# Wall charger with a socket for electric cars

## Who it is for
Homes and small car parks where drivers bring their own charging cable. Electricians want a quick first fit, and a repair that leaves the supply wiring alone.

## What it must do
- Charge at 22 kW: three phases, 400 V, 32 A, through one Type 2 socket (IEC 62196-2) to IEC 61851-1.
- Start with a fob, show its state by light, and connect by radio.
- Hold the plug while charging against a 400 N pull, and release it in a power cut.
- Plug in with less than 100 N.
- Keep the unused socket covered. Uncovering takes one hand and under 5 N; covering takes no action.

## Where it lives
- Outdoors, −25 to +50 °C, IP65, IK10.
- Ten years, four charges a day.
- At most 340 mm high, 225 mm wide and 140 mm deep; under 2.5 kg.

## What it connects to
- Existing wall fixings: four 4.5 mm screws on 110 × 145 mm.
- Supply from below through an M25 gland, or from behind. Cable 14 to 18 mm thick, cores 6 mm². A second M25 entry for data.
- A cable from below must hold against a 100 N pull.
- The installation has a 40 A breaker and an earth-leakage switch that is blind to smooth DC. The charger must detect 6 mA DC itself.

## Service
- One electrician exchanges all electronics in 15 minutes without undoing a supply core.

## Business
- 20,000 a year.
- Factory cost below 250 euro.
- We assemble and test in house. Regular suppliers cover sheet metal, casting, plastics, rubber, machining, springs, circuit boards, cable sets, plating and painting.

---

Sizes are in mm. Heights count from the bottom edge, depths from the front face.

## What the brief asks in numbers

- Power: 3 × 230 V × 32 A = 22.1 kW, so four poles carry up to 32 A.
- The 400 N pull acts at the socket. It passes through lock, socket, front housing, rear housing and wall fixing, and each must hold it.
- Four charges a day for ten years is 14,600 openings of the cover.

## Decisions

**1. The electronics leave with the front; the supply stays on the wall.** With boards in the rear housing, a repair means undoing five supply cores. I put all boards and the socket in the lid, and half of a five-pole blind-mating connector in the base. The plug half floats on two screws, and 1 mm stays free between the halves so that the lid reaches its stops first.

**2. Two main boards, one behind the other.** The power board is 122 high and the socket surround at least 110. Two such boards above one another would need 2 × 122 + 110 = 354, over the 340 limit. So the control board lies at depth 12 and reaches up round the socket. The power board stands on 20 mm standoffs behind it and ends below the socket body.

**3. A slanting joint.** The joint between lid and base lies 65 deep at the bottom and 36.5 at the top. The supply terminals face forward at 58.6, so with the lid off they stand 6 mm in front of the joint. An upright joint at 36.5 would bury them by 22.

**4. Polycarbonate, not aluminium.** Metal would shield fob reader and radio, and would need earthing. It is also heavy: over about 0.2 m², a 2.5 mm casting weighs 1.35 kg against 0.67 kg for 2.8 mm of PC, taking 1.9 kg to 2.6. Lid and base are flame-retardant PC. About 17 W of loss (an estimate) through 0.2 m² at 10 W/m²K warms the skin by some 9 K, so I drew no fins. That sum counts the back and leaves out the sun; how hot the boards get at +50 °C has to be measured.

**5. One seal round the lid, with the lid's bolts outside it.** Bolts inside the seal would need five sealed heads. The five M4 bolts stand outside a foam gasket, in a groove that takes the base's tongue. Bosses meet and set the gap: 4 mm of foam in 2.7 is squeezed by 1.3 / 4 = 33%. The fascia clips over the lid outside the seal, so it needs no seal of its own.

**6. Our own socket.** A bought outlet would bring its own flange, cover and lock bracket. At 20,000 a year the cost aim favours one glass-filled nylon moulding with well, contact tubes, hinge lugs and lock seat. Its O-ring seals on the lid.
- Contact mouths lie at 13.5 (earth), 16 (power) and 18.5 (pilots), so earth makes first and the pilots last.
- A power sleeve has about 23 mm² at its slit, relieved section: 32 / 23 = 1.4 A/mm².
- Water in the well runs down a gutter to a 3 mm drain in front of the flange.

**7. A lock pin from above.** A bought geared actuator pushes a 4 mm pin 6 mm through the flat of the well. Under 400 N, the 2 mm of wall beside the O-ring gland bears 400 / (4 × 2) = 50 MPa on average, and more at its edge as the pin tilts. The pin reaches 5.6 into the well; loaded halfway, it bends to 400 × 2.8 / 6.3 = 178 MPa if it bears on the wall's edge, and 400 × 3.8 / 6.3 = 241 MPa if at mid wall. Soft stainless yields at about 200, so the actuator must come with a pin of a harder grade, not yet specified. Supercapacitors on the control board withdraw it in a power cut. They take about two minutes to fill after switching on, and a cut in that time would leave a locked plug stuck. So until they can withdraw the pin, the control board holds it back and the current off.

**8. A hinged flap.** A tethered cap doesn't close itself, and a sliding shutter drags its seal across the rim. A flap lands squarely. Its torsion spring gives 57 N mm closed, 57 / 43 = 1.3 N at the flap's centre, where the seal lip needs an estimated 0.5 N. Fully open at 105° it gives 117 N mm.

**9. A separate wall plate.** The installer screws a light plate to the wall, then hangs the base on its tongue and adds two screws from inside. These pierce the sealed back wall, so they sit on bonded sealing washers. Under the 400 N pull, at height 197, the tongue carries 400 × 154 / 194 = 317 N at its tip. At its root that bends it to 317 × 8.8 / (86 × 2.5² / 6) = 31 MPa, against roughly 100 MPa for moist glass-filled nylon at room temperature. The pull test must also cover the notched root when warm.

**10. Cable entries tucked under.** Two 25.4 holes lie in a recessed floor about 26 above the bottom edge, with room to turn a 33 mm gland hexagon. A 32 hole in the back wall takes a membrane grommet. Inside, a bar clamps the supply cable from below over a V.

**11. Protection.** The upstream breaker clears short circuits, so relays are enough here. A bought sensor trips them at 6 mA DC or 30 mA AC.

## How each piece is made

At this volume moulds pay: a 60,000 euro tool, for instance, costs 1 euro a piece over three years.

- **Fascia:** moulded PC, the only painted piece; slides free the hook notches.
- **Lid:** moulded PC, straight pull, with windows at the hooks.
- **Base:** moulded PC; slides form gland holes and hanger pocket.
- **Wall plate:** moulded PA6-GF30, cored from both faces.
- **Socket, contact retainer, cord grip:** moulded PA6-GF30, flame-retardant.
- **Flap, light guide:** moulded PC.
- **Contacts:** turned, slit and silver plated; brass for power and earth, phosphor bronze for the pilots.
- **Gasket:** polyurethane foamed in a closed mould. **Flap seal:** pressed EPDM.
- **Flap spring:** coiled stainless wire.
- **Boards:** FR4, with heavy buried copper for the 32 A lanes.
- **Bought:** actuator, leakage sensor, supply connector, grommet, blanking plugs, O-rings, hinge pin and its sleeve, sealing washers, inserts, standoffs, screws.

## Putting it together

In the factory:
1. Set the inserts and weld the light guide into the lid.
2. Load O-rings and wired contacts into the socket; screw on the retainer.
3. Pin on the flap with its spring; fit the O-rings for the lid joint and the lock pin.
4. Set the socket into the lid from the front and screw it fast from inside; add the actuator.
5. Fit light board, control board, standoffs and power board; connect the leads; lay the gasket.
6. Fit grommet, blanking plugs, cord grip and supply plug to the base.

On site:
1. Screw the plate to the wall, hang the base and fix it.
2. Bring in and wire the supply.
3. Push on the lid, tighten five bolts, clip on the fascia.

## Check against the brief

| Target | Verdict |
|---|---|
| 340 × 225 × 140 | Met with the flap closed: 305 × 201 × 122.5 |
| Under 2.5 kg | Met: 1.9 kg calculated |
| 22 kW, 32 A | Sized for it; temperature rise to be tested |
| Type 2, IEC 61851-1 | Drawn to the socket standard; conformity to be tested |
| Fob, light, radio | To be tested; 12.5 from pad face to board |
| 400 N on a locked plug | To be tested, once a harder lock pin is specified; the wall round it is the place to watch |
| Release in a power cut | To be tested. No plug is locked before the reserve can free it, so after switching on a charge may start two minutes late |
| Plugging under 100 N | Estimated 50 to 72 N; to be tested |
| Cover under 5 N, closes itself | Met by calculation: 57 / 93 = 0.6 N at the lower tab, rising to 1.3 N |
| IP65, IK10, −25 to +50 °C | To be tested |
| Ten years' use | To be tested |
| Wall pattern, M25 and rear entries | Met: four slots 5 wide on 110 × 145, two 25.4 holes, one 32 hole behind |
| Cable 14 to 18, cores 6 mm² | Met: the grip closes on 13 to 19.5, the terminals take up to 10 mm² |
| 100 N on the cable | To be tested |
| 6 mA DC | Sensor rated for it; trip to be tested |
| Exchange in 15 minutes | To be timed; no supply core is undone |
| Below 250 euro | Not costed; one painted piece, moulded housings and our own socket serve it |

Trade-offs I accept:
- The fascia pulls off at an estimated 13 to 19 N a hook. That makes service easy but exposes the bolts to anyone; the box stays sealed. In a car park a common hex key would then open the way to live terminals, so each of the five lid bolts has a pin in its hexagon socket, for which the electrician needs a matching bit.
- When the power board runs hot, the charger offers the car less current. Up to +50 °C that would miss the 22 kW, so this one stays open: if the heat run shows it, the power board needs more copper.
- The flap only sheds rain. The O-rings behind it keep the housing tight.

design.py (build123d, millimetres) builds the pieces and their assembly, and ends with product, the parts list, where each made piece names the folder of its shop programs. Its other words: bodies: what moves as one, the first standing still; joins: how the copies of a body hold; joints: a tree, each at 0 in the pose drawn; after: joints that move first; holds_by: the pair that keeps a setting, or hand, or load; stops: copies that meet at the end of a range; springs: their two ends; order: each copy with the way it comes from, and how far; show: about six seconds of the product at work; stands: false if it is held, hung or bolted down; mounted: what a wall, door or bench holds; yearly: how many are made in a year; spec: the ratings, loads, sizes and flows of such a product; turn: leaves its place by turning; tools: tool points with their payload; harnesses: wires and cables with their ends, holds and runs, cut to length. Part 1 of 2:

FILE: design.py
"""Wall charger for electric cars: 22 kW, three phases, one locking Type 2 socket.

Pieces are drawn as seen from the wall: X across, Y up, Z the depth behind the front face.
"""

import math
from functools import cache

from build123d import *


# Outline and seam
HALF_W, HALF_H, DEPTH = 100.5, 152.5, 122
QUARTER = [(0, HALF_H), (22, 152), (42, 148), (60, 138), (74.5, 122.5), (85.5, 100.5), (93.5, 73), (98.5, 38), (HALF_W, 0)]
RIM = QUARTER + [(x, -y) for x, y in QUARTER[-2::-1]]  # top to bottom
SEAM_LOW, SEAM_HIGH = (50, 65), (260, 36.5)  # (Y, Z) where the slanting seam turns upright
SLANT = (SEAM_LOW[1] - SEAM_HIGH[1]) / (SEAM_HIGH[0] - SEAM_LOW[0])
WALL, DRAFT, PLAY = 2.8, 0.6, 0.2
TAPER = math.tan(math.radians(DRAFT))
CORNER, ROOT, SMALL_ROOT = 1.4, 0.7, 0.5  # inside radii: between walls, at ribs and bosses, and where these stand close
SHUT_OFF = 4  # lean of an edge along which the mould's halves slide shut

# Fascia
SKIN, LEAN, FULL_AT, CENTRE = 2.5, 0.06, 53, 153.5  # its sides lean in from their full size at depth FULL_AT
EDGE_W, EDGE_D = 22, 19
HOOKS = [(81, 60), (93, 150), (82, 238)]  # outer face and height, on each side
HOOK_W, HOOK_T, HOOK_L, HOOK_FREE, BARB, RAMP = 10, 2.2, 7, 21, 0.8, 1  # a ramp of 45 degrees lets go at about 16 N a hook
PRY_W, PRY_D, ROCK = 12, 1.5, 2  # pry slots at top and bottom; the hooks' room to rock in their slots

# Lid
PROUD = 0.5  # of surround, pad, flap and light bar
LID_FACE, TUB_R, KINK_R = 2.8, 8, 10  # the sealed body under the fascia, and the bends of its flange
FLANGE_FRONT, FLANGE_BACK, BASE_RIM = 0.1, 2.3, 2.8  # behind the seam
CHIN_TOP, CHIN_FRONT, CHIN_R, CHIN_LIP = 19.5, 27, 12, 69
SOCKET_Y, DROP_R, DROP_TOP, DROP_TIP, DROP_RIM, RECESS = 197, 55, 57.5, 19, 6.5, 17
PAD_Y, PAD = 92.5, (100, 51, 9)
LIGHT_Y, LIGHT = 268, (40, 8)
BOLTS = [(0, 293), (88, 200), (-88, 200), (68, 43), (-68, 43)]
BOLT_BORES = [7, 10.5, 10.5, 40, 40]  # how deep each boss is cored
BOLT_SEAT, BOLT_STOP, BOSS_D = -1, 3.3, 9  # behind the seam

# Seal, inside the bolts: half of its path as (X, Y, corner radius)
SEAL_Y = 27.6
SEAL = [(58, SEAL_Y, 14), (60, 68, 14), (81.5, 86, 16), (84, 165, 300), (70, 250, 80), (48, 283, 30)]
TONGUE, GROOVE, GROOVE_RIB, TUB = 1.1, 1.7, 4.1, -0.8  # from the path
GASKET_T, SQUEEZE, GROOVE_D = 4, 1.3, 4.5  # closed-cell foam
GASKET_FRONT = FLANGE_BACK - SQUEEZE / 2

# Base: the outline at the wall, point for point with RIM
TRUNK = [(0, 260.5), (19, 260.5), (36, 259.5), (50, 255.5), (61, 246.5), (69.5, 230), (74.5, 206), (77.3, 178), (78.2, 148),
         (78.2, 115), (78.2, 82), (77.5, 54), (71.5, 33), (59, 19), (42, 11), (22, 7.5), (0, 7)]
# Sections: depth at the top, depth at mid height, share of the way from RIM to TRUNK at the top and at the sides
SECTIONS = [(33, 48, 0, 0), (39.5, 55.5, 0.006, 0.012), (45, 62, 0.03, 0.07), (47.4, 66.5, 0.125, 0.26), (49.3, 68.5, 0.27, 0.52),
            (53, 70.5, 0.46, 0.74), (59.5, 75, 0.65, 0.84), (68, 81.5, 0.81, 0.875), (78.5, 89.5, 0.915, 0.9),
            (91.5, 99.5, 0.955, 0.93), (106.5, 110.5, 0.978, 0.965), (DEPTH, DEPTH, 1, 1)]
SADDLE = [1, 1, 0.95, 0.8, 0.55, 0.3, 0.1] + [0] * 10  # how far each point follows the top
FOOT = [0] * 10 + [0.15, 0.5, 0.85, 1, 1, 1, 1]  # and how far it runs straight back
BACK, PANEL, SKIRT = 111, 116.5, 2.6
BEVEL_Y, BEVEL = 222, 4
SWELLS, SWELL_D = [(55, 232), (-55, 232)], 12  # where the inner rim ends
NEST_STEP, NEST_TOP = 65.5, 229
NEST = [(72, 60, 1), (72.3, 165, 400), (64.6, NEST_TOP, 2)]
HANGER_W, HANGER_TOP = 86, 237
BAY, APRON, BAY_FRONT = [(54, -5, 1), (45, SEAL_Y - 1.4, 3)], 70.6, 72.6
ENTRY_X, ENTRY_Z, ENTRY_D, NUT_FLATS = 23, 93, 25.4, 32  # for M25 x 1.5 glands, EN 62444: a 33 hexagon turns, the back wall holds the locknut
REAR_Y, REAR_D, GROMMET_D = 84.5, 32, 42
GRIP_Y, GRIP_Z, GRIP_SPAN, GRIP_T = 64, 90.5, 28, 5
VEE_Z, VEE, ARCH_R, ARCH = 102, 120, 10, 1.5  # saddle and bar close on cables from 13 to 19.5
FENCE, FENCE_Z, CLEATS = [(-14, 58), (-52, 100), (-52, 175)], 82, [(-59, 115), (-59, 165)]  # keep data cables from the mains
PLATE_SCREWS = [(48, 43), (-48, 43)]

# Wall plate
PLATE_T, RIB, PLATE_RIM = 2.5, 1.5, 1.8
PLATE_LOW, PLATE_TOP, BAND_TOP, BAND_W = 30, 225, 53, 115
PLATE = [(65.5, PLATE_LOW, 4), (73.3, 47, 25), (74.6, 62, 2), (70.8, 62, 1), (71, 165, 400), (64, PLATE_TOP, 3)]
FIX_X, FIX_LOW, FIX_HIGH, FIX_SLOT, FIX_BOSS = 55, 67, 212, (12, 5), (24, 16.5)  # for four 4.5 wall screws on 110 x 145
FIXINGS = [Pos(-FIX_X, FIX_HIGH), Pos(FIX_X, FIX_LOW), Pos(FIX_X, FIX_HIGH) * Rot(Z=90), Pos(-FIX_X, FIX_LOW) * Rot(Z=90)]
CELL, CELL_Y, OVAL_Y, OVAL = 15.5, 153, 94, (73, 52)
CELL_R = 1  # in the corners of each pocket
WINDOW, WINDOW_AT = (13, 6.5), (65, 52)

# Socket: IEC 62196-2 Type 2, female, behind the flap
MOUTH, WELL_DEEP, WELL_D, WELL_FLAT, WELL_WALL, TUBE_SUNK = 3.8, 35.5, 51.8, 18.9, 2.6, 8
FLOOR = MOUTH + WELL_DEEP
MOUTH_R, LEAD_IN, DRAIN_D, DRAIN_Z, FALL = 29.7, 1.5, 3, 11, 2
POWER = {"L1": (-16, 0), "L2": (-8, -13.9), "L3": (8, -13.9), "N": (16, 0)}  # from the front, N and CP are on the left
EARTH, PILOT = {"PE": (0, 0)}, {"CP": (8, 11.2), "PP": (-8, 11.2)}
POWER_SIZES = dict(mouth=16, tube=13.8, pin=6, sleeve=8.6, collar=10.6, barrel=6.4, wire=3.6, slit=1, land=4, relief=22)
EARTH_SIZES = POWER_SIZES | dict(mouth=13.5)  # earth makes first, the pilots last
PILOT_SIZES = dict(mouth=18.5, tube=9.3, pin=3, sleeve=4.8, collar=6.8, barrel=3.4, wire=1.2, slit=0.6, land=4, relief=17)
POLES = [(POWER.values(), POWER_SIZES), (EARTH.values(), EARTH_SIZES), (PILOT.values(), PILOT_SIZES)]
COLLAR_Z, COLLAR_T, TAIL_Z, PINCH, FLOAT, GLAND_L = 43.5, 2.5, 57, 0.3, 0.5, 2.4  # an O-ring lies in front of each collar
PIN_BORE, SLIT_L, WIRE_BORE, SPLAY = 24, 22, 8, 0.5  # round a sleeve's mouth is room to open and to follow its pin
RETAINER_Z, RETAINER_T, SHROUD_Z = 49.5, 2.5, 59
RETAINER_SCREWS = [(0, 17.5), (19.5, -12), (-19.5, -12)]
SOCKET_R, SOCKET_T, SOCKET_HOLE, SOCKET_PCR, RING = 44.5, 3.5, 30.5, 34.5, (80, 2)
LOCK_Z, LOCK_D, LOCK_STROKE, LOCK_SEAT = 26, 4, 6, 31
LOCK_FACE, LOCK_GLAND = WELL_FLAT + 4, (6.4, 2)  # the gland squeezes its O-ring on to the pin by a fifth
LOCK_SCREWS = [(10, 24.6), (-10, 24.6)]

# Flap
FLAP_R, PLATEAU_R, FLAP_T, FLAP_SKIRT = 44.5, 35, 2.2, 10
TAB_W, TAB_LOW, TAB_TOP, TAB_SKIRT, TAB_GAP = 30, -50, 47.5, 6, 25.4
HINGE_Y, HINGE_Z, PIN_D, PIN_L, LUG_R, OPEN = 43, 5.8, 3, 38, 3.7, 105
LUG_T = (PIN_L - TAB_W) / 2 - PLAY
WIRE, COIL_D, COIL_TURNS, COIL_PITCH, PRELOAD, SHORT_LEG, LONG_LEG = 1.1, 6.7, 19.75, 1.15, 100, 7.3, 13  # shuts it with 1.3 N
ARBOR, EYE_D, LEG_X = (5, 3.2, 24), 1.5, COIL_TURNS * COIL_PITCH / 2
EYE = (LEG_X, HINGE_Y - LONG_LEG + 2, HINGE_Z + (COIL_D + WIRE - EYE_D) / 2)
LIP_FOOT, LIP_R, LIP_H, FOOT_T, LIP_T = (19.5, 23.7), 28.8, 2.8, 1.2, 0.9  # the lip gives 0.7 under about 0.5 N

# Boards
BOARD_Z, BOARD_T, BOARD_HOLE, POWER_T, STANDOFF = 12, 1.6, 3.2, 2, 20
POWER_Z = BOARD_Z + BOARD_T + STANDOFF
POSTS = [(46, 44), (-46, 44), (68, 150), (-68, 150)]
WING_SCREWS = [(60, 219.5), (-60, 219.5)]
CONTROL_OUTLINE = [(52, 36, 8), (53, 72, 4), (74, 90, 4), (75, 165, 20), (67.5, 225, 4), (53, 225, 4), (53, 181, 20), (12, 128, 8)]
POWER_OUTLINE = [(52, 36, 8), (54.5, 72, 4), (74, 89, 4), (74, 158, 4)]
LINK = "KL KE ARM WELD VN VC VB VA IC IB IA TRIP TEST NTC HELD GND GND +12V".split()  # the lead between the two boards
LAN_PEGS = [(-69, 175), (-57.6, 175)]
LIGHT_BOARD, LIGHT_SCREWS = (66, 14), [(29, 0), (-29, 0)]
SUPPLY_AT, SUPPLY_PITCH, SUPPLY_H, GUIDE_SPAN = (0, 44), 10.16, 22, 61
DOCK_SCREWS, DOCK_H, DOCK_EAR, DOCK_PLAY = [(39, 52), (-39, 52)], 19, 3, 1  # the play lets the lid reach its stops first
DOCK_Z = POWER_Z + POWER_T + SUPPLY_H + DOCK_PLAY + DOCK_H
SENSOR_Y, SENSOR_X, SENSOR_SPAN = 123, (-21, -7, 7, 21), 18
SUPPLY_PINS, SUPPLY_HOLE = [(k * SUPPLY_PITCH, y) for k in range(-2, 3) for y in (-3, 3)], 2
SENSOR_PINS, SENSOR_HOLE = [(x, s * SENSOR_SPAN / 2) for s in (-1, 1) for x in SENSOR_X], 3.4
TERMINAL_X, TERMINAL_Y = (*SENSOR_X, 40), 146.5

UP, DOWN = (Align.CENTER, Align.CENTER, Align.MIN), (Align.CENTER, Align.CENTER, Align.MAX)
SOCKET_SCREWS = [(SOCKET_PCR * math.cos(a), SOCKET_PCR * math.sin(a)) for a in (math.radians(45 + 90 * k) for k in range(4))]


def seam(y):
    """Depth of the fascia's edge at height y."""
    return SEAM_LOW[1] - SLANT * (min(max(y, SEAM_LOW[0]), SEAM_HIGH[0]) - SEAM_LOW[0])


def across(*profile):
    """A (Y, Z) profile, drawn out right across the charger."""
    with BuildPart() as prism:
        with BuildSketch(Plane.YZ):
            Polygon(*profile, align=None)
        extrude(amount=160, both=True)
    return prism.part


def behind(offset):
    """All that lies more than offset behind the seam."""
    return across(*[(y, seam(y) + offset) for y in (-60, SEAM_LOW[0], SEAM_HIGH[0], 360)], (360, 200), (-60, 200))


def outline(corners, grow=0):
    """A symmetric face from its right half, (X, Y, radius) from the bottom up."""
    corners = corners + [(-x, y, r) for x, y, r in corners[::-1] if x]
    with BuildSketch() as face:
        with BuildLine():
            FilletPolyline(*[c[:2] for c in corners], radius=[c[2] for c in corners], close=True)
        make_face()
        if grow:
            offset(amount=grow)
    return face.face()


def drafted(face, wide, narrow, angle=DRAFT):
    """A face drawn out from depth wide, where it is true to size, to depth narrow."""
    face = face.face()
    solid = Solid.extrude_taper(face if face.normal_at().Z > 0 else -face, (0, 0, abs(narrow - wide)), angle)
    return Pos(0, 0, wide) * (solid if narrow > wide else solid.mirror(Plane.XY))


def post(d, wide, narrow, angle=DRAFT):
    """A drafted boss or core pin on the Z axis."""
    h = abs(narrow - wide)
    return Solid.make_cone(d / 2, d / 2 - h * math.tan(math.radians(angle)), h, Plane((0, 0, wide), z_dir=(0, 0, narrow - wide)))


def rounded(solid, z, radius):
    """A solid with its edges at depth z rounded."""
    return solid.fillet(radius, solid.edges().filter_by_position(Axis.Z, z - 0.01, z + 0.01))


def roots(z):
    """Where walls and bosses stand on the faces at depth z of the piece being built."""
    level = faces().filter_by(Plane.XY).filter_by_position(Axis.Z, z - 0.01, z + 0.01)
    return ShapeList(edge for face in level for wire in face.inner_wires() for edge in wire.edges())


def nearest(*points):
    """The edge next to each point, of the piece being built; a fillet runs on along its tangent neighbours."""
    return [edges().sort_by_distance(point)[0] for point in points]


def loop(half):
    """A smooth closed curve through the points of its right half."""
    points = half + [Vector(-p.X, p.Y, p.Z) for p in half[-2:0:-1]]
    return Wire([Edge.make_spline(points, periodic=True, parameters=list(range(len(points) + 1)))])


def oval(inset, z):
    """The front outline at depth z, inset from the fascia's leaning side."""
    inset += LEAN * (FULL_AT - z)
    return loop([Vector(x * (1 - inset / HALF_W), CENTRE + y * (1 - inset / HALF_H), z) for x, y in RIM])


def side(inset):
    """The fascia's leaning side, which the lid's rim and chin continue."""
    return Solid.make_loft([oval(inset, EDGE_D), oval(inset, APRON + 5)])


def dome(wall):
    """The fascia's body, less a wall."""
    turns = [k * math.pi / 14 for k in range(8)]
    edge = [oval(EDGE_W - (EDGE_W - wall) * math.sin(a), EDGE_D - (EDGE_D - wall) * math.cos(a)) for a in turns]
    return Solid.make_loft(edge) + side(wall)


def chin(grow):
    """The strip at the bottom, where the lid takes the fascia's place."""
    with BuildPart() as strip:
        with BuildSketch(Plane.YZ):
            Polygon((-60, CHIN_FRONT - grow), (CHIN_TOP + grow - 0.5, CHIN_FRONT - grow), (CHIN_TOP + grow + 0.5, 80), (-60, 80), align=None)
            fillet(vertices().sort_by_distance((CHIN_TOP, CHIN_FRONT))[0], CHIN_R + grow)
        extrude(amount=160, both=True)
    return strip.part


def teardrop(grow):
    """The surround of the socket: a circle with flanks at 45 degrees, flat on top."""
    corner = DROP_R * math.sqrt(2)
    shape = [(0, -corner, DROP_TIP), (corner, 0, DROP_R), (corner - DROP_TOP, DROP_TOP, 10)]
    return Pos(0, SOCKET_Y) * outline(shape, grow)


def pad(grow):
    """The pad that a fob is held to."""
    return Pos(0, PAD_Y) * outline([(PAD[0] / 2, y * PAD[1] / 2, PAD[2]) for y in (-1, 1)], grow)


def band(half):
    """A wall along the seal's path that thickens toward the back."""
    front, back = SEAM_HIGH[1] - 0.5, DEPTH
    return drafted(outline(SEAL, half + TAPER * (back - front)), back, front) - drafted(outline(SEAL, -half), front, back)


def hook_plane(x, y):
    """On a hook's outer face at the seam, with y along the seam."""
    return Pos(x, y, seam(y)) * Rot(-math.degrees(math.atan(SLANT)), 0, 0)


def make_fascia():
    with BuildPart() as hooks:
        for x, y in HOOKS:
            root = HOOK_L + seam(y)
            with BuildPart() as hook:
                with BuildSketch(Plane.XY.offset(root)):
                    with Locations((x - HOOK_T / 2, y)):
                        Rectangle(HOOK_T, HOOK_W)
                extrude(amount=-root, taper=-DRAFT)
                with BuildSketch(Plane(hook_plane(x, y) * Plane.XZ.location)):  # notch for the lid's flange, ramped so that a pull frees it, and lead-in
                    deep, heel = BARB + PLAY, FLANGE_BACK - PLAY
                    Polygon((-deep, FLANGE_FRONT), (1, FLANGE_FRONT), (1, heel + RAMP * (deep + 1)), (-deep, heel), align=None)
                    Polygon((0.5, HOOK_L - 4.5), (0.5, HOOK_L + 1), (-1.5, HOOK_L + 1), align=None)
                extrude(amount=HOOK_W, both=True, mode=Mode.SUBTRACT)
                with BuildSketch(Plane.XY.offset(seam(y) - HOOK_FREE)):  # web to the side wall
                    with Locations((x + 9, y)):
                        Rectangle(20, 1.2)
                extrude(amount=HOOK_FREE - seam(y), taper=-DRAFT)
        add(dome(SKIN / 2), mode=Mode.INTERSECT)
        mirror(about=Plane.YZ)
    with BuildPart() as fascia:
        add(dome(0))
        add([behind(0), dome(SKIN), chin(PLAY)], mode=Mode.SUBTRACT)
        add(hooks.part)
        with BuildSketch(Plane.XY.offset(-1)):
            add([teardrop(2.5 * PLAY), pad(2.5 * PLAY)])
            with Locations((0, LIGHT_Y)):
                SlotOverall(LIGHT[0] + 6 * PLAY, LIGHT[1] + 6 * PLAY)
        extrude(amount=SKIN + 2, mode=Mode.SUBTRACT)
        with Locations((0, 2 * HALF_H, SEAM_HIGH[1])):
            Box(PRY_W, 16, 2 * PRY_D, mode=Mode.SUBTRACT)
    return fascia.part


def tub(wall):
    """The lid's sealed body with the socket's recess and the pad, less a wall."""
    rim = wall * 0.8
    with BuildPart() as body:
        add(drafted(outline(SEAL, TUB - wall), APRON + 2, LID_FACE + wall, 1))
        fillet(body.faces().sort_by(Axis.Z)[0].edges(), TUB_R - wall)
        add([drafted(face(-rim), LID_FACE + wall, rim - PROUD, 2) for face in (teardrop, pad)])
        fillet(roots(LID_FACE + wall), ROOT)
        add(rounded(drafted(teardrop(rim - DROP_RIM), -PROUD, RECESS + wall, 1.5), RECESS + wall, 1 + wall), mode=Mode.SUBTRACT)
        fillet(body.faces().group_by(Axis.Z)[0].edges(), ROOT if wall else 1)
    return body.part


def on_flange(edge):
    """Whether an edge lies on the back of the lid's flange."""
    return all(abs(end.Z - seam(end.Y) - FLANGE_BACK) < 0.01 for end in edge.vertices())


def make_lid():
    with BuildPart() as flange:
        add(behind(FLANGE_FRONT) - behind(FLANGE_BACK))
        fillet(nearest((0, *SEAM_LOW), (0, *SEAM_HIGH)), KINK_R)
        add(side(0), mode=Mode.INTERSECT)
        add((side(0) & chin(0)) - behind(FLANGE_BACK) - Solid.make_loft([oval(1.6, CHIN_FRONT - 1), oval(4.5, APRON - 5)]))
        fillet(nearest((0, 5, SEAM_LOW[1])), CORNER)
        add((side(0) - side(2)) & Solid.make_box(90, 20, CHIN_LIP - SEAM_LOW[1] - 1, Plane((-45, -5, SEAM_LOW[1] + 1))))  # drip lip
        with Locations((0, 0, CHIN_FRONT)):  # slot to pry the fascia off, which also drains it
            Box(PRY_W, 16, 4, mode=Mode.SUBTRACT)
        with Locations(*[(s * (x - BARB - HOOK_T / 2 - PLAY), y, seam(y)) for x, y in HOOKS for s in (1, -1)]):
            Box(HOOK_T + 2 * PLAY, HOOK_W + 2 * ROCK, 10, mode=Mode.SUBTRACT)
    with BuildPart() as groove:
        add(band(GROOVE) & behind(FLANGE_BACK))
        fillet(groove.edges().filter_by(on_flange), ROOT)
    with BuildPart() as lid:
        add(tub(0) - behind(FLANGE_BACK))
        add(flange.part)
        fillet(nearest((0, SEAL_Y, SEAM_LOW[1])), CORNER)
        add(drafted(outline(SEAL, GROOVE_RIB), SEAM_HIGH[1], APRON - 0.3) & behind(FLANGE_BACK) - behind(FLANGE_BACK + GROOVE_D))
        fillet(lid.edges(Select.LAST).filter_by(on_flange), ROOT)
        add([groove.part, tub(WALL)], mode=Mode.SUBTRACT)
        with Locations(*[(x, y, seam(y) + BOLT_SEAT) for x, y in BOLTS]):
            Cylinder(BOSS_D / 2 - 0.2, BOLT_STOP - BOLT_SEAT, align=UP)
            Cylinder(4.5 / 2, 10, mode=Mode.SUBTRACT)
        with Locations((0, SOCKET_Y, RECESS)):
            Cylinder(SOCKET_HOLE, 3 * WALL, mode=Mode.SUBTRACT)
            with Locations(*SOCKET_SCREWS):
                Cylinder(3.9 / 2, 3 * WALL, mode=Mode.SUBTRACT)
        with Locations(*POSTS):
            add(post(8, LID_FACE + 1, BOARD_Z))
            add(post(4, BOARD_Z, BOARD_Z - 6), mode=Mode.SUBTRACT)
        with Locations(*WING_SCREWS, *[(x, LIGHT_Y + y) for x, y in LIGHT_SCREWS]):
            add(post(6, LID_FACE + 1, BOARD_Z))
            add(post(2.45, BOARD_Z, BOARD_Z - 7), mode=Mode.SUBTRACT)
        fillet(roots(LID_FACE + WALL).filter_by(lambda edge: edge.is_closed), ROOT)
        with BuildSketch():
            with Locations((0, LIGHT_Y)):
                SlotOverall(LIGHT[0] + PLAY, LIGHT[1] + PLAY)
        extrude(amount=BOARD_Z, mode=Mode.SUBTRACT)
        chamfer(lid.edges(Select.LAST).group_by(Axis.Z)[-1], SMALL_ROOT)  # clears the root of the light guide's flange
    return lid.part


def section(t):
    """Half of the base's outline, t sections back from the first; the sections steer a quadratic spline."""
    k = min(max(round(t), 1), len(SECTIONS) - 2)
    u = t - k + 0.5
    weights = (0.5 - u, 0.5 + u, 0) if u < 0 else (0, 1.5 - u, u - 0.5) if u > 1 else ((1 - u) ** 2 / 2, 0.5 + u - u * u, u * u / 2)
    top, mid, at_top, at_side = (sum(w * v for w, v in zip(weights, column)) for column in zip(*SECTIONS[k - 1:k + 2]))
    straight, tilt = (mid - SECTIONS[0][1]) / (DEPTH - SECTIONS[0][1]), (top - mid) / (HALF_H - at_top * (2 * HALF_H - TRUNK[0][1]))
    points = []
    for (x, y), end, saddle, foot in zip(RIM, TRUNK, SADDLE, FOOT):
        start = Vector(x, y + HALF_H)
        p = start + (Vector(end) - start) * (at_top * saddle + straight * foot + at_side * (1 - saddle - foot))
        points.append(p + Vector(0, 0, mid + tilt * (p.Y - HALF_H)))
    return points


@cache
def hull(wall):
    """The base's body from the rim over the shoulder and saddle to the wall, less a wall."""
    rings = []
    for t in [k / 3 for k in range(3 * len(SECTIONS) - 2)]:
        here, on = section(t), section(t + 0.01)
        ring = loop(here).edge()
        inward = [ring.tangent_at(p).cross(q - p).normalized() for p, q in zip(here, on)]
        points = [p + n * wall for p, n in zip(here, inward)]
        flat = t in (0, len(SECTIONS) - 1)
        rings.append(loop([p.project_to_plane(Plane(Face(loop(here)))) for p in points] if flat else points))
    return Solid.make_loft(rings)


def trunk(inset, z, grow=DRAFT):
    """The outline at the wall, inset and drawn out backward from depth z."""
    middle, high = (TRUNK[0][1] + TRUNK[-1][1]) / 2, (TRUNK[0][1] - TRUNK[-1][1]) / 2
    rings = [(inset + (DEPTH - depth) * math.tan(math.radians(grow)), depth) for depth in (z, DEPTH + 1)]
    return Solid.make_loft([loop([Vector(x * (1 - i / TRUNK[8][0]), middle + (y - middle) * (1 - i / high), depth) for x, y in TRUNK]) for i, depth in rings])


def room(wall, tongue=None):
    """The inside of the base, a wall away from its outside, the plate's nest, the hanger pocket and the cable bay."""
    with BuildPart() as inside:
        add(hull(wall))
        if tongue:
            add(tongue, mode=Mode.SUBTRACT)
            fillet(inside.edges(Select.NEW), ROOT)
        add(across((-20, DEPTH - wall), (BEVEL_Y - 8, DEPTH - wall), (BEVEL_Y, PANEL - wall), (320, PANEL - wall), (320, 130), (-20, 130)), mode=Mode.SUBTRACT)
        for corners in (NEST, [(90, -10, 1), (90, NEST_STEP, 1)], [(HANGER_W / 2 + 1, NEST_TOP - 9, 1), (HANGER_W / 2 + 1, HANGER_TOP + 1, 1)]):
            add(drafted(outline(corners, 0.7 * wall), DEPTH, BACK - wall), mode=Mode.SUBTRACT)
        add(drafted(outline([(x + wall, y + wall / 2, r) for x, y, r in BAY]), DEPTH, max(APRON, BAY_FRONT - wall)), mode=Mode.SUBTRACT)
    return inside.part


def hanger():
    """The pocket behind the top panel, which takes the wall plate's tongue."""
    with BuildPart() as pocket:
        with BuildSketch(Plane.XZ.offset(1 - NEST_TOP)):
            with Locations((0, BACK + 1.45)):
                Rectangle(HANGER_W + 2, 2.9)
        extrude(amount=NEST_TOP - HANGER_TOP - 1, taper=DRAFT)
    return pocket.part


def bay_front():
    """The gap between apron and lid, through which the corners drain."""
    return drafted(outline([(x, y - 0.6, r) for x, y, r in BAY]), SEAM_LOW[1], APRON, 3)


def entry(x):
    """On the floor of the base at a cable entry, Z pointing out."""
    return Pos(x, BAY[1][1] + TAPER * (ENTRY_Z - BAY_FRONT), ENTRY_Z) * Rot(90 - DRAFT, 0, 0)


def saddle():
    """The V under the cord grip."""
    with BuildPart() as rib:
        add(drafted(Face.make_rect(GRIP_SPAN, 2.4), BACK - 1, GRIP_Z))
        with BuildSketch(Plane.XZ):
            rise = GRIP_SPAN / math.tan(math.radians(VEE / 2))
            Polygon((0, VEE_Z), (-GRIP_SPAN, VEE_Z - rise), (GRIP_SPAN, VEE_Z - rise), align=None)
        extrude(amount=2, both=True, mode=Mode.SUBTRACT)
    return rib.part


def make_base():
    floor, haunches = BACK - WALL, [(s * TRUNK[12][0], TRUNK[12][1]) for s in (1, -1)]
    with BuildPart() as hollow:
        add(room(WALL, band(TONGUE) & behind(FLANGE_BACK + GASKET_T - SQUEEZE)))
        fillet(nearest((10, TRUNK[0][1], PANEL - WALL), (0, HANGER_TOP, PANEL - WALL), (0, SEAL_Y + 2, floor), (61, 50, floor), (-61, 50, floor)), ROOT)
        fillet(nearest(*[(x, y, floor) for x, y in haunches]), CORNER)
    with BuildPart() as inner:
        for x, y in BOLTS:
            with Locations((x, y)):
                add(post(BOSS_D + 2 * TAPER * (BACK - seam(y) - BOLT_STOP), BACK, seam(y) + BOLT_STOP))
        with BuildSketch(mode=Mode.PRIVATE) as fence:
            with BuildLine():
                FilletPolyline(FENCE, radius=20)
                offset(amount=0.95)
            make_face()
            with Locations(*CLEATS):
                SlotOverall(10, 1.9, rotation=90)
        add([drafted(face, BACK - 1, FENCE_Z) for face in fence.faces()])
        add(room(WALL / 2), mode=Mode.INTERSECT)
    with BuildPart() as base:
        add(hull(0) & behind(BASE_RIM))
        add([hollow.part, bay_front()], mode=Mode.SUBTRACT)
        add(inner.part)
        fillet(base.edges(Select.NEW).filter_by_position(Axis.Y, BOLTS[1][1] - BOSS_D, 2 * HALF_H), ROOT)  # the bosses on the shoulder
        add(drafted(outline(BAY, TAPER * (DEPTH + 1 - BAY_FRONT)), DEPTH + 1, BAY_FRONT), mode=Mode.SUBTRACT)  # cable bay
        add(drafted(outline(BAY), BAY_FRONT + 0.1, APRON - 1.5) - side(8.5), mode=Mode.SUBTRACT)
        # nest for the wall plate, and the panel above it inside its double rim
        add(rounded(drafted(outline(NEST), DEPTH, BACK), BACK, ROOT), mode=Mode.SUBTRACT)
        cheeks = drafted(outline([(BAY[0][0] + SKIRT, BAY[0][1], 1), (BAY[1][0] + SKIRT + 1, SEAL_Y - 5, 1)]), BACK, DEPTH + 2)
        add((trunk(SKIRT, BACK) & across((0, 100), (NEST_STEP, 100), (NEST_STEP + 0.3, 130), (0, 130))) - cheeks, mode=Mode.SUBTRACT)
        fillet(nearest(*[(x, y, BACK) for x, y in haunches]), ROOT)
        upper = across((PLATE_TOP, 100), (320, 100), (320, 130), (PLATE_TOP - 0.3, 130))
        swells = [Pos(place) * post(SWELL_D + 3, BACK, DEPTH + 2) for place in SWELLS]
        add([(trunk(SKIRT, PANEL) - trunk(6.2, BACK, -DRAFT) - swells) & upper, trunk(7.8, PANEL) & upper], mode=Mode.SUBTRACT)
        with Locations(*SWELLS):
            add(post(SWELL_D, DEPTH + 1, PANEL), mode=Mode.SUBTRACT)
        add([across((BEVEL_Y, DEPTH), (TRUNK[0][1] + 10, DEPTH - 1.25 * BEVEL), (320, 130), (BEVEL_Y, 130)), hanger()], mode=Mode.SUBTRACT)
        with BuildSketch(Plane.XY.offset(BAY_FRONT)):  # ribs on the apron and round its notch, low enough for a gland to turn
            for x, low in ((17.5, 9.5), (36, 12.5)):
                with Locations((x, low), (-x, low)):
                    Rectangle(RIB, SEAL_Y - low, align=(Align.CENTER, Align.MIN))
            add(outline([(3.7, 9, 0.3), (3.7, 16, 3.6)]))
        extrude(amount=0.8, dir=(0, 0, 1))
        with BuildSketch(Plane.XY.offset(APRON)):  # drain notch
            with Locations((0, 4)):
                SlotOverall(22, 5.5, rotation=90)
        extrude(amount=WALL + 1, mode=Mode.SUBTRACT)
        for (x, y), deep in zip(BOLTS, BOLT_BORES):
            with Locations((x, y, seam(y) + BOLT_STOP)):
                add(post(5, 0, deep), mode=Mode.SUBTRACT)
        with Locations((ENTRY_X, GRIP_Y)):
            add(saddle())
            with GridLocations(GRIP_SPAN, 0, 2, 1):
                add(post(7.8, BACK - 1, GRIP_Z))
                add(post(2.95, GRIP_Z, BACK - WALL), mode=Mode.SUBTRACT)
        with Locations(*DOCK_SCREWS):
            add(post(8, BACK - 1, DOCK_Z))
            add(post(2.95, DOCK_Z, BACK - 2 * WALL), mode=Mode.SUBTRACT)
        fillet(roots(floor), ROOT)
        with Locations((0, SEAL_Y + 2, floor - ROOT)), GridLocations(2 * ENTRY_X, 0, 2, 1):  # seats for a flat of each locknut
            Box(22, 12, ENTRY_Z + NUT_FLATS / 2 + 0.1 - floor + ROOT, align=(Align.CENTER, Align.MIN, Align.MIN), mode=Mode.SUBTRACT)
        with BuildSketch(Plane.XY.offset(BACK)):
            with Locations((0, REAR_Y)):
                Circle(REAR_D / 2)
            with Locations(*PLATE_SCREWS):
                Circle(4.5 / 2)
        extrude(amount=-WALL, mode=Mode.SUBTRACT)
        with Locations(entry(ENTRY_X), entry(-ENTRY_X)):
            Cylinder(ENTRY_D / 2, 7, mode=Mode.SUBTRACT)
    return base.part


def make_gasket():
    """At its free size: wider than its groove, which holds it, and squeezed by a third between the groove's floor and the tongue."""
    with BuildPart() as gasket:
        add(band(GROOVE + PLAY) & behind(GASKET_FRONT))
        add(behind(GASKET_FRONT + GASKET_T), mode=Mode.SUBTRACT)
    return gasket.part


def pocket(face, mouth, floor):
    """A drafted pocket with round corners; a narrow one takes the radius that fits."""
    rim = face.outer_wire()
    radius = min(CELL_R, face.area / rim.length)
    return rounded(drafted(Face(rim.offset_2d(-radius).offset_2d(radius)), mouth, floor), floor, ROOT * radius / CELL_R)


def make_wall_plate():
    floor, half = BACK + PLATE_T, RIB / 2
    with BuildSketch() as corner:  # pockets beside the plain band
        with Locations((BAND_W / 2, 0)):
            Rectangle(30, FIX_LOW - half, align=Align.MIN)
        with Locations(WINDOW_AT):
            Rectangle(30, WINDOW[1] + 2 * RIB, mode=Mode.SUBTRACT)
        with Locations((62.5, 38)), Locations(*[Rot(Z=a) for a in (30, 130, 270)]):
            Rectangle(16, RIB, align=(Align.MIN, Align.CENTER), mode=Mode.SUBTRACT)
        mirror(about=Plane.YZ)
    with BuildSketch() as cells:
        with Locations(*[(CELL * (i + j % 2 / 2), CELL_Y + j * CELL * math.sqrt(3) / 2) for i in range(-5, 6) for j in range(-7, 6)]):
            RegularPolygon((CELL - RIB) / 2, 6, major_radius=False, rotation=90)
        with Locations((0, (FIX_LOW + FIX_HIGH) / 2)):
            Rectangle(160, FIX_HIGH - FIX_LOW - RIB, mode=Mode.INTERSECT)
            with GridLocations(2 * FIX_X, 0, 2, 1):
                Rectangle(RIB, FIX_HIGH - FIX_LOW, mode=Mode.SUBTRACT)
        for low, high, pitch in ((FIX_HIGH + half, PLATE_TOP, CELL), (BAND_TOP, FIX_LOW - half, BAND_W / 8)):
            with Locations((0, (low + high) / 2)), GridLocations(pitch, 0, 8, 1):
                Rectangle(pitch - RIB, high - low)
        add(corner.sketch)
        add(outline(PLATE, -PLATE_RIM), mode=Mode.INTERSECT)
        with Locations(*FIXINGS):
            SlotOverall(*FIX_BOSS, mode=Mode.SUBTRACT)
        with Locations((0, OVAL_Y)):
            SlotOverall(*OVAL, rotation=90, mode=Mode.SUBTRACT)
    with BuildSketch() as coring:  # from the front: the band, and room for the heads of the wall screws
        with Locations((0, (PLATE_LOW + BAND_TOP) / 2)), GridLocations(BAND_W / 5 - 0.5, 0, 5, 1):
            Rectangle(BAND_W / 5 - 2, BAND_TOP - PLATE_LOW - 4)
        with Locations(*PLATE_SCREWS):
            Circle(BOSS_D / 2, mode=Mode.SUBTRACT)
            Rectangle(RIB, 22, mode=Mode.SUBTRACT)
        with Locations(*FIXINGS):
            SlotOverall(FIX_BOSS[0] - 6, FIX_BOSS[1] - 5)
    with BuildPart() as plate:
        add(drafted(outline(PLATE), BACK, DEPTH))
        add([pocket(f, DEPTH, floor) for f in cells.faces() if f.area > 5], mode=Mode.SUBTRACT)
        add([pocket(f, BACK, DEPTH - PLATE_T) for f in coring.faces()], mode=Mode.SUBTRACT)
        with BuildSketch(Plane.XY.offset(DEPTH)):
            with Locations((0, OVAL_Y)):
                SlotOverall(OVAL[0] - 4, OVAL[1] - 4, rotation=90)
            with Locations(WINDOW_AT, (-WINDOW_AT[0], WINDOW_AT[1])):
                Rectangle(*WINDOW)
            with Locations(*FIXINGS):
                SlotOverall(*FIX_SLOT)
        extrude(amount=BACK - DEPTH, taper=DRAFT, mode=Mode.SUBTRACT)
        with BuildSketch(Plane.XY.offset(DEPTH)):  # ring round each slot
            with Locations(*FIXINGS):
                SlotOverall(FIX_BOSS[0] - 5, FIX_BOSS[1] - 4)
                SlotOverall(FIX_BOSS[0] - 8, FIX_BOSS[1] - 7, mode=Mode.SUBTRACT)
                Rectangle(FIX_BOSS[0], 1.2, mode=Mode.SUBTRACT)
                Rectangle(1.2, FIX_BOSS[1], mode=Mode.SUBTRACT)
        extrude(amount=-0.6, mode=Mode.SUBTRACT)
        with Locations(*PLATE_SCREWS):
            add(post(5, BACK, BACK + 8), mode=Mode.SUBTRACT)
        ledge = NEST_TOP - 0.8
        with BuildSketch(Plane.YZ):  # tongue
            Polygon((PLATE_TOP - 1, BACK), (ledge, BACK), (HANGER_TOP, BACK + 0.8), (HANGER_TOP, floor - 0.2), (ledge, floor), (PLATE_TOP - 1, floor), align=None)
        extrude(amount=HANGER_W / 2, both=True)
        with Locations((0, PLATE_TOP - 1, BACK)):
            Box(120, ledge - PLATE_TOP + 1, PLATE_T, align=(Align.CENTER, Align.MIN, Align.MIN))
        with BuildSketch(Plane.XY.offset(floor)):  # its ribs
            with Locations(*[(s * x, (PLATE_TOP - 1 + ledge) / 2) for x in (4.5, 25, 46, 59) for s in (1, -1)]):
                Rectangle(RIB, ledge - PLATE_TOP + 1)
        extrude(amount=4, taper=1)
    return plate.part


def make_light_guide():
    seat = LID_FACE + WALL
    with BuildPart() as guide:
        with BuildSketch(Plane.XY.offset(seat)):
            SlotOverall(*LIGHT)
        extrude(amount=-seat - PROUD, taper=1)
        fillet(guide.edges().group_by(Axis.Z)[0], 0.8)
        with BuildSketch(Plane.XY.offset(seat)):
            SlotOverall(LIGHT[0] + 5, LIGHT[1] + 4.5)
        extrude(amount=1.5)
        fillet(roots(seat), SMALL_ROOT)
        with BuildSketch(Plane.XY.offset(seat + 1.5)):
            SlotOverall(LIGHT[0] - 3.4, LIGHT[1] - 3.4)
        extrude(amount=-seat - PROUD, taper=1, mode=Mode.SUBTRACT)
        fillet(guide.edges(Select.LAST).group_by(Axis.Z)[0], ROOT)
    return guide.part


def make_cord_grip():
    with BuildPart() as grip:
        with BuildSketch(Plane.XZ):
            Rectangle(GRIP_SPAN + 12, GRIP_T, align=(Align.CENTER, Align.MAX))
            with Locations((0, ARCH_R - ARCH)):
                Circle(ARCH_R + GRIP_T)
                Circle(ARCH_R, mode=Mode.SUBTRACT)
        extrude(amount=6, both=True)
        with BuildSketch():
            SlotOverall(GRIP_SPAN + 9, 9)
        extrude(amount=-12, taper=1, mode=Mode.INTERSECT)
        with GridLocations(GRIP_SPAN, 0, 2, 1):
            Cylinder(3.9 / 2, 10, mode=Mode.SUBTRACT)
    return grip.part


def well(grow):
    """The Type 2 outline: a circle with its flat on top."""
    with BuildSketch() as face:
        Circle(WELL_D / 2 + grow)
        with Locations((0, WELL_FLAT + grow)):
            Rectangle(WELL_D, 20, align=(Align.CENTER, Align.MIN), mode=Mode.SUBTRACT)
    return face.face()


def make_socket():
    front, spread = RECESS - SOCKET_T, TAPER * WELL_DEEP / 2
    with BuildPart() as socket:
        with BuildSketch(Plane.XY.offset(front)):
            Circle(SOCKET_R)
            with Locations((0, HINGE_Y - 4)):
                RectangleRounded(PIN_L + 1, 16.6, 1)
        extrude(amount=SOCKET_T)
        add([post(2 * MOUTH_R, front, MOUTH), drafted(well(WELL_WALL + 0.1), RECESS, FLOOR + WELL_WALL)])
        fillet(roots(RECESS), WELL_WALL / 2 - 0.1)
        with Locations(*SOCKET_SCREWS):
            add(post(7.4, front, RECESS - 11))
            add(post(2.95, RECESS, RECESS - 9.8), mode=Mode.SUBTRACT)
        fillet(roots(front), SMALL_ROOT)
        with BuildSketch(Plane.XY.offset(MOUTH)):  # the round rim is cored above the flat
            Circle(MOUTH_R - 2.2)
            split(bisect_by=Plane.XZ.offset(-LOCK_FACE), keep=Keep.BOTTOM)
        extrude(amount=front - MOUTH, taper=DRAFT, mode=Mode.SUBTRACT)
        add(drafted(Pos(0, LOCK_FACE - 1.5) * Face.make_rect(18, 3), RECESS, LOCK_SEAT - PLAY))
        with Locations(*LOCK_SCREWS):
            add([post(6.2, RECESS, LOCK_SEAT), drafted(Pos(0, -2.5) * Face.make_rect(4.4, 4), RECESS, LOCK_SEAT)])
        add([rounded(drafted(well(spread), MOUTH, FLOOR), FLOOR, WELL_WALL / 2), drafted(well(spread + LEAD_IN), MOUTH, MOUTH + 2 * LEAD_IN, 45)], mode=Mode.SUBTRACT)
        with Locations((0, DRAIN_D - WELL_D / 2 - LEAD_IN)):  # gutter, which falls to a drain behind the flap's seal
            add(post(2 * DRAIN_D, MOUTH, FLOOR, FALL), mode=Mode.SUBTRACT)
        with Locations(Location((0, -WELL_D / 2, DRAIN_Z), (90, 0, 0))):
            Cylinder(DRAIN_D / 2, 10, mode=Mode.SUBTRACT)
        for places, size in POLES:
            with Locations(*places):
                add([post(size["tube"] + 0.2, FLOOR, MOUTH + TUBE_SUNK), post(size["collar"] + 3.6, FLOOR + 1, RETAINER_Z)])
        with Locations(*RETAINER_SCREWS):
            add(post(6.2, FLOOR + 1, RETAINER_Z))
            add(post(2.5, RETAINER_Z, RETAINER_Z - 8), mode=Mode.SUBTRACT)
        fillet(roots(FLOOR), ROOT)
        fillet(roots(FLOOR + WELL_WALL), SMALL_ROOT)
        chamfer(socket.faces().filter_by(Plane.XY).filter_by_position(Axis.Z, MOUTH + TUBE_SUNK - 0.1, MOUTH + TUBE_SUNK + 0.1).edges(), 0.7)
        for places, size in POLES:
            cavity = size["sleeve"] + 2 * SPLAY
            with Locations(*places):
                add([post(cavity, size["mouth"] - FLOAT, COLLAR_Z, -DRAFT), post(size["collar"] + 0.5, RETAINER_Z, COLLAR_Z - GLAND_L),
                     post(size["pin"] + 0.8, MOUTH, size["mouth"])], mode=Mode.SUBTRACT)
                add(drafted(Pos(0, 1.55 - cavity / 2) * Face.make_rect(1.2, 3), MOUTH + TUBE_SUNK, size["mouth"]), mode=Mode.SUBTRACT)  # lets the cavity drain
        with Locations(*LOCK_SCREWS):
            add(post(2.5, LOCK_SEAT, RECESS + 1), mode=Mode.SUBTRACT)
        with Locations(Location((0, LOCK_FACE, LOCK_Z), (90, 0, 0))):
            Cylinder(LOCK_D / 2 + 0.15, LOCK_FACE - WELL_FLAT + 1, align=UP, mode=Mode.SUBTRACT)
            Cylinder(LOCK_GLAND[0] / 2, LOCK_GLAND[1], align=UP, mode=Mode.SUBTRACT)
        with BuildSketch(Plane.XY.offset(RECESS)):  # groove for the O-ring
            Circle(sum(RING) / 2 + 0.65 * RING[1])
            Circle(sum(RING) / 2 - 0.65 * RING[1], mode=Mode.SUBTRACT)
        extrude(amount=-0.75 * RING[1], mode=Mode.SUBTRACT)
        fillet(socket.edges(Select.LAST).group_by(Axis.Z)[0], SMALL_ROOT)
        with BuildPart() as lug:
            with BuildSketch(Plane.XY.offset(front)):
                with Locations((PIN_L / 2 - LUG_T / 2, HINGE_Y)):
                    Rectangle(LUG_T, 2 * LUG_R + 0.2)
            extrude(amount=HINGE_Z - LUG_R - front, taper=DRAFT)
            fillet(lug.edges().group_by(Axis.Z)[0].filter_by(Axis.X), LUG_R - 0.2)
            mirror(about=Plane.YZ)
        with Locations(Location((0, HINGE_Y, HINGE_Z), (0, 90, 0))):
            Cylinder(PIN_D / 2, PIN_L + 1, mode=Mode.SUBTRACT)
        with Locations((-LEG_X, HINGE_Y - (COIL_D + WIRE) / 2, front)):  # stop for the spring's short leg
            Box(4, 3, 3, align=(Align.CENTER, Align.MAX, Align.MAX))
    return socket.part


def make_retainer():
    with BuildPart() as retainer:
        with BuildSketch(Plane.XY.offset(RETAINER_Z)):
            add(well(WELL_WALL - PLAY))
            with Locations(*RETAINER_SCREWS):
                Circle(3.2 / 2, mode=Mode.SUBTRACT)
        extrude(amount=RETAINER_T)
        for places, size in POLES:
            with Locations(*places):
                add([post(size["collar"] + 0.1, RETAINER_Z, COLLAR_Z + COLLAR_T), post(size["barrel"] + 4, RETAINER_Z + 1, SHROUD_Z)])
                add(post(size["barrel"] + 0.7, SHROUD_Z, COLLAR_Z), mode=Mode.SUBTRACT)
    return retainer.part


def contact_outside(size):
    """(radius, z) from the mouth to the tail."""
    collar, length = COLLAR_Z - size["mouth"], TAIL_Z - size["mouth"]
    sleeve, rim, barrel = size["sleeve"] / 2, size["collar"] / 2, size["barrel"] / 2
    return [(sleeve - 0.3, 0), (sleeve, 0.3), (sleeve, collar), (rim, collar), (rim, collar + COLLAR_T), (barrel, collar + COLLAR_T), (barrel, length - 0.3), (barrel - 0.3, length)]


def contact_inside(size):
    """(radius, z) of the pin's bore: a land at the mouth grips the pin, and a relief behind it clears the pin to beyond its tip."""
    bore, free, land, relief = (size["pin"] - PINCH) / 2, size["pin"] / 2 + 0.1, size["land"], size["relief"]
    return [(bore + 0.3, 0), (bore, 0.3), (bore, land), (free, land + 1), (free, relief), (bore, relief + 1), (bore, PIN_BORE)]


def contact(size):
    """A slit sleeve with a collar, and a barrel for the wire."""
    inside, wire, length = contact_inside(size), size["wire"] / 2, TAIL_Z - size["mouth"]
    with BuildPart() as sleeve:
        with BuildSketch(Plane.XZ):
            Polygon(*contact_outside(size), (wire, length), (wire, length - WIRE_BORE), (0, length - WIRE_BORE - 0.6 * wire),
                    (0, PIN_BORE + 0.6 * inside[-1][0]), *inside[::-1], align=None)
        revolve(axis=Axis.Z)
        with PolarLocations(0, 2, angular_range=180):
            Box(size["slit"], 20, SLIT_L, align=UP, mode=Mode.SUBTRACT)
    return sleeve.part


def make_power_contact():
    return contact(POWER_SIZES)


def make_earth_contact():
    return contact(EARTH_SIZES)


def make_pilot_contact():
    return contact(PILOT_SIZES)


def flap_body(wall):
    """The flap's outside, less a wall: a plateau that flares into two tabs, on a bevelled ring."""
    top = wall - PROUD
    with BuildPart() as body:
        with BuildSketch(Plane.XZ):
            Polygon((0, top), (PLATEAU_R - 0.6 - wall, top), (PLATEAU_R - wall, top + 2), (FLAP_R - 0.3 - wall, 5.5 + 0.6 * wall),
                    (FLAP_R - wall, FLAP_SKIRT + wall), (0, FLAP_SKIRT + wall), align=None)
            fillet(vertices().sort_by(Axis.X)[-2], 3.5 - wall)
        revolve(axis=Axis.Z)
        tabs = [(TAB_W / 2, TAB_LOW, 9), (TAB_W / 2, -PLATEAU_R, 6), (25, -23, 4), (25, 21, 4), (TAB_W / 2, 31.5, 5), (TAB_W / 2, TAB_TOP + 3 * wall, 3)]
        add(drafted(outline(tabs, -wall), TAB_SKIRT + 3 * wall, top, 1.5))
    return body.part


def flap_gaps():
    """The gaps in the flap's rim, under both tabs and between the hinge's cheeks."""
    with BuildPart() as gaps:
        for half, z, y in ((TAB_W / 2, TAB_SKIRT, -2 * FLAP_R), (TAB_GAP / 2, FLAP_T - PROUD, TAB_TOP - 1)):
            wide = half + (FLAP_SKIRT - z) * math.tan(math.radians(SHUT_OFF))
            with BuildSketch(Plane.XZ.offset(-y)):
                Polygon((-half, z), (half, z), (wide, FLAP_SKIRT), (-wide, FLAP_SKIRT), align=None)
            extrude(amount=y - 2 * FLAP_R)
    return gaps.part


def make_flap():
    inside, cheek = FLAP_T - PROUD, 2
    with BuildPart() as flap:
        add(flap_body(0))
        add([flap_body(FLAP_T), flap_gaps()], mode=Mode.SUBTRACT)
        with BuildSketch(Plane.XY.offset(FLAP_SKIRT)):  # room for the socket's lugs
            with Locations((0, HINGE_Y)), GridLocations(TAB_W + 10, 0, 2, 1):
                Rectangle(10, 10)
        extrude(amount=-FLAP_SKIRT, taper=-DRAFT, mode=Mode.SUBTRACT)
        with BuildSketch(Plane.XY.offset(inside)):
            with Locations((0, HINGE_Y - 3.9)), GridLocations(TAB_W - cheek - 1, 0, 2, 1):
                Rectangle(cheek, 14.2)
        extrude(amount=HINGE_Z + LUG_R - inside, taper=DRAFT)
        with BuildSketch(Plane.XY.offset(inside)):  # feet, which land on the socket's flange and set the seal's squeeze
            with Locations((0, -PLATEAU_R - 3)), GridLocations(TAB_W / 2, 0, 2, 1):
                Rectangle(1.4, 6)
        extrude(amount=RECESS - SOCKET_T - inside, taper=DRAFT)
        add(drafted(Pos(EYE[:2]) * Face.make_rect(6.6, 1.6), inside, EYE[2] + 2.6))  # eye for the spring's long leg
        with Locations(Location(EYE, (90, 0, 0))):
            Cylinder(EYE_D / 2, 3, mode=Mode.SUBTRACT)
        with Locations(Location((0, HINGE_Y, HINGE_Z), (0, 90, 0))):
            Cylinder(PIN_D / 2 + 0.1, PIN_L, mode=Mode.SUBTRACT)
    return flap.part


def make_flap_spring():
    with BuildPart() as spring:
        with BuildLine():
            coil = Helix(COIL_PITCH, COIL_TURNS * COIL_PITCH, COIL_D / 2)
            leg = Line(coil @ 0 - Vector(0, SHORT_LEG), coil @ 0)
            Line(coil @ 1, coil @ 1 + Vector(LONG_LEG, 0))
        with BuildSketch(Plane(leg @ 0, z_dir=leg % 0)):
            Circle(WIRE / 2)
        sweep(is_frenet=True)
    return spring.part


def washer(outside, bore, thick, align=UP):
    with BuildPart() as ring:
        Cylinder(outside / 2, thick, align=align)
        Cylinder(bore / 2, thick, align=align, mode=Mode.SUBTRACT)
    return ring.part


def make_flap_seal():
    """A flat foot and a thin cone, at its free height."""
    bore, root = LIP_FOOT
    with BuildPart() as seal:
        with BuildSketch(Plane.XZ):
            Polygon((bore, 0), (root, 0), (LIP_R, LIP_H - LIP_T), (LIP_R, LIP_H), (LIP_R - 0.4, LIP_H), (root + 0.7, FOOT_T), (bore, FOOT_T), align=None)
        revolve(axis=Axis.Z)
    return seal.part


def board(face, screws, thick, pins=()):
    with BuildPart() as bare:
        with BuildSketch():
            add(face)
            for places, d in ((screws, BOARD_HOLE), *pins):
                with Locations(*places):
                    Circle(d / 2, mode=Mode.SUBTRACT)
        extrude(amount=thick, dir=(0, 0, 1))
    return bare.part


def make_power_board():
    pins = [([Vector(SUPPLY_AT) + p for p in SUPPLY_PINS], SUPPLY_HOLE), ([(x, SENSOR_Y + y) for x, y in SENSOR_PINS], SENSOR_HOLE)]
    return board(outline(POWER_OUTLINE), POSTS, POWER_T, pins)


def make_control_board():
    return board(outline(CONTROL_OUTLINE), POSTS + WING_SCREWS, BOARD_T, [(LAN_PEGS, 3.2)])


def make_light_board():
    return board(outline([(LIGHT_BOARD[0] / 2, s * LIGHT_BOARD[1] / 2, 4) for s in (-1, 1)]), LIGHT_SCREWS, BOARD_T)



def make_screw(d, length, head_d, head_h, tapping=False, pin=0):
    """A pan or button head on z = 0, the shank toward -z; a pin in the socket keeps common keys out."""
    tip = (0.1 * d, 0.8 * d) if tapping else (0.39 * d, 0.12 * d)
    with BuildPart() as screw:
        with BuildSketch(Plane.XZ):
            Polygon((0, -length), (tip[0], -length), (d / 2, tip[1] - length), (d / 2, 0), (head_d / 2, 0), (head_d / 2, head_h), (0, head_h), align=None)
            fillet(vertices().group_by(Axis.X)[-1].sort_by(Axis.Y)[-1], 0.7 * head_h)
        revolve(axis=Axis.Z)
        with BuildSketch(Plane.XY.offset(head_h)):
            if d == 4:
                RegularPolygon(2.5 / 2, 6, major_radius=False)
                if pin:
                    Circle(pin / 2, mode=Mode.SUBTRACT)
            else:
                Rectangle(d, 0.7)
                Rectangle(0.7, d)
        extrude(amount=-0.6 * head_h, mode=Mode.SUBTRACT)
    return screw.part


def make_insert(d, length):
    return washer(d + 1, d, length, DOWN)


def make_o_ring(bore, cord):
    return Torus((bore + cord) / 2, cord / 2)

def make_washer_lip():
    """The rubber inside a bonded washer's steel ring, which it overtops by 0.15 on each side."""
    with BuildPart() as lip:
        with BuildSketch(Plane.XZ):
            Polygon((2.25, 0.3), (2.45, -0.15), (2.65, -0.15), (3, 0), (3, 1), (2.65, 1.15), (2.45, 1.15), (2.25, 0.7), align=None)
        revolve(axis=Axis.Z)
    return lip.part


def make_hinge_pin():
    with BuildPart() as pin:
        Cylinder(PIN_D / 2, PIN_L, align=UP)
        chamfer(pin.edges().filter_by(GeomType.CIRCLE), 0.3)
        with BuildSketch(Plane.XY.offset(PIN_L - LUG_T + 0.2)):  # knurl, which bites 0.15 into one lug
            with PolarLocations(PIN_D / 2 - 0.1, 12):
                RegularPolygon(0.25, 4)
        extrude(amount=LUG_T - 0.5)
    return pin.part


def make_standoff():
    with BuildPart() as standoff:
        Cylinder(0.59 * 5.5, STANDOFF, align=UP)
        chamfer(standoff.edges().filter_by(GeomType.CIRCLE), 0.08 * 5.5)
        with BuildSketch():
            RegularPolygon(5.5 / 2, 6, major_radius=False, rotation=30)
        extrude(amount=STANDOFF, mode=Mode.INTERSECT)
        with Locations((0, 0, STANDOFF)):
            Cylinder(1.5, 6, align=DOWN, mode=Mode.SUBTRACT)
        Cylinder(2.35 / 2, 0.75, align=DOWN)  # undercut
        with Locations((0, 0, -0.75)):
            Cylinder(1.5, 5.25, align=DOWN)
        chamfer(standoff.edges().group_by(Axis.Z)[0], 0.3)
    return standoff.part


def make_grommet():
    """Closed by a membrane, which the installer pierces at its centre mark; z = 0 is the outside of the back wall."""
    neck, r = REAR_D / 2 + 0.2, GROMMET_D / 2
    with BuildPart() as grommet:
        with BuildSketch(Plane.XZ):
            Polygon((0, 3.5), (neck - 2.5, 3.5), (neck - 2.5, -WALL - 2.5), (neck, -WALL - 2.5), (neck + 2, -WALL), (neck, -WALL), (neck, 0), (r, 0), (r, 5), (0, 5), align=None)
            fillet(vertices().group_by(Axis.X)[-1].sort_by(Axis.Y)[-1], 2)
            with Locations((1.8, 5), (13, 5)):
                Circle(0.5, mode=Mode.SUBTRACT)
        revolve(axis=Axis.Z)
    return grommet.part


def make_blanking_plug():
    with BuildPart() as plug:
        with Locations((0, 0, 1)):
            Cylinder(15, 2.5, align=UP)
            Cylinder(12.5, 10, align=DOWN)
        with Locations((0, 0, 3.5)):
            Box(16, 2, 1.5, align=DOWN, mode=Mode.SUBTRACT)
        Cylinder(10, 9, align=DOWN, mode=Mode.SUBTRACT)
    return plug.part


def make_locknut():
    with BuildPart() as nut:
        with BuildSketch():
            RegularPolygon(15, 6, major_radius=False)
            Circle(12.5, mode=Mode.SUBTRACT)
        extrude(amount=-5)
    return nut.part


def make_lock_actuator():
    with BuildPart() as case:
        with Locations((0, 39.5, LOCK_Z - 5)):
            Box(40, 21, 27, align=UP)
        fillet(case.edges().filter_by(Axis.Y), 3)
        with Locations((0, LOCK_FACE, LOCK_Z - 5)):  # nose
            Box(13, 8, LOCK_SEAT - LOCK_Z + 5, align=(Align.CENTER, Align.MIN, Align.MIN))
        with Locations((0, LOCK_SCREWS[0][1] - 3, LOCK_SEAT)):  # ears
            Box(27, 8, 2.5, align=(Align.CENTER, Align.MIN, Align.MIN))
        with Locations(*[(x, y, LOCK_SEAT) for x, y in LOCK_SCREWS]):
            Cylinder(3.2 / 2, 2.5, align=UP, mode=Mode.SUBTRACT)
        with Locations(Location((0, LOCK_FACE, LOCK_Z), (-90, 0, 0))):
            Cylinder(LOCK_D / 2 + 0.1, 12, align=UP, mode=Mode.SUBTRACT)
            with Locations((0, 0, 12)):
                Cylinder(3.1, LOCK_STROKE + 2, align=UP, mode=Mode.SUBTRACT)
    return case.part


def make_lock_pin():
    with BuildPart() as pin:
        with Locations((0, 0, 12 + LOCK_STROKE)):
            Cylinder(3, 2, align=UP)
            Cylinder(LOCK_D / 2, 12 + LOCK_STROKE + LOCK_FACE - WELL_FLAT - 0.4, align=DOWN)
        chamfer(pin.edges().sort_by(Axis.Z)[0], 0.6)
    return pin.part
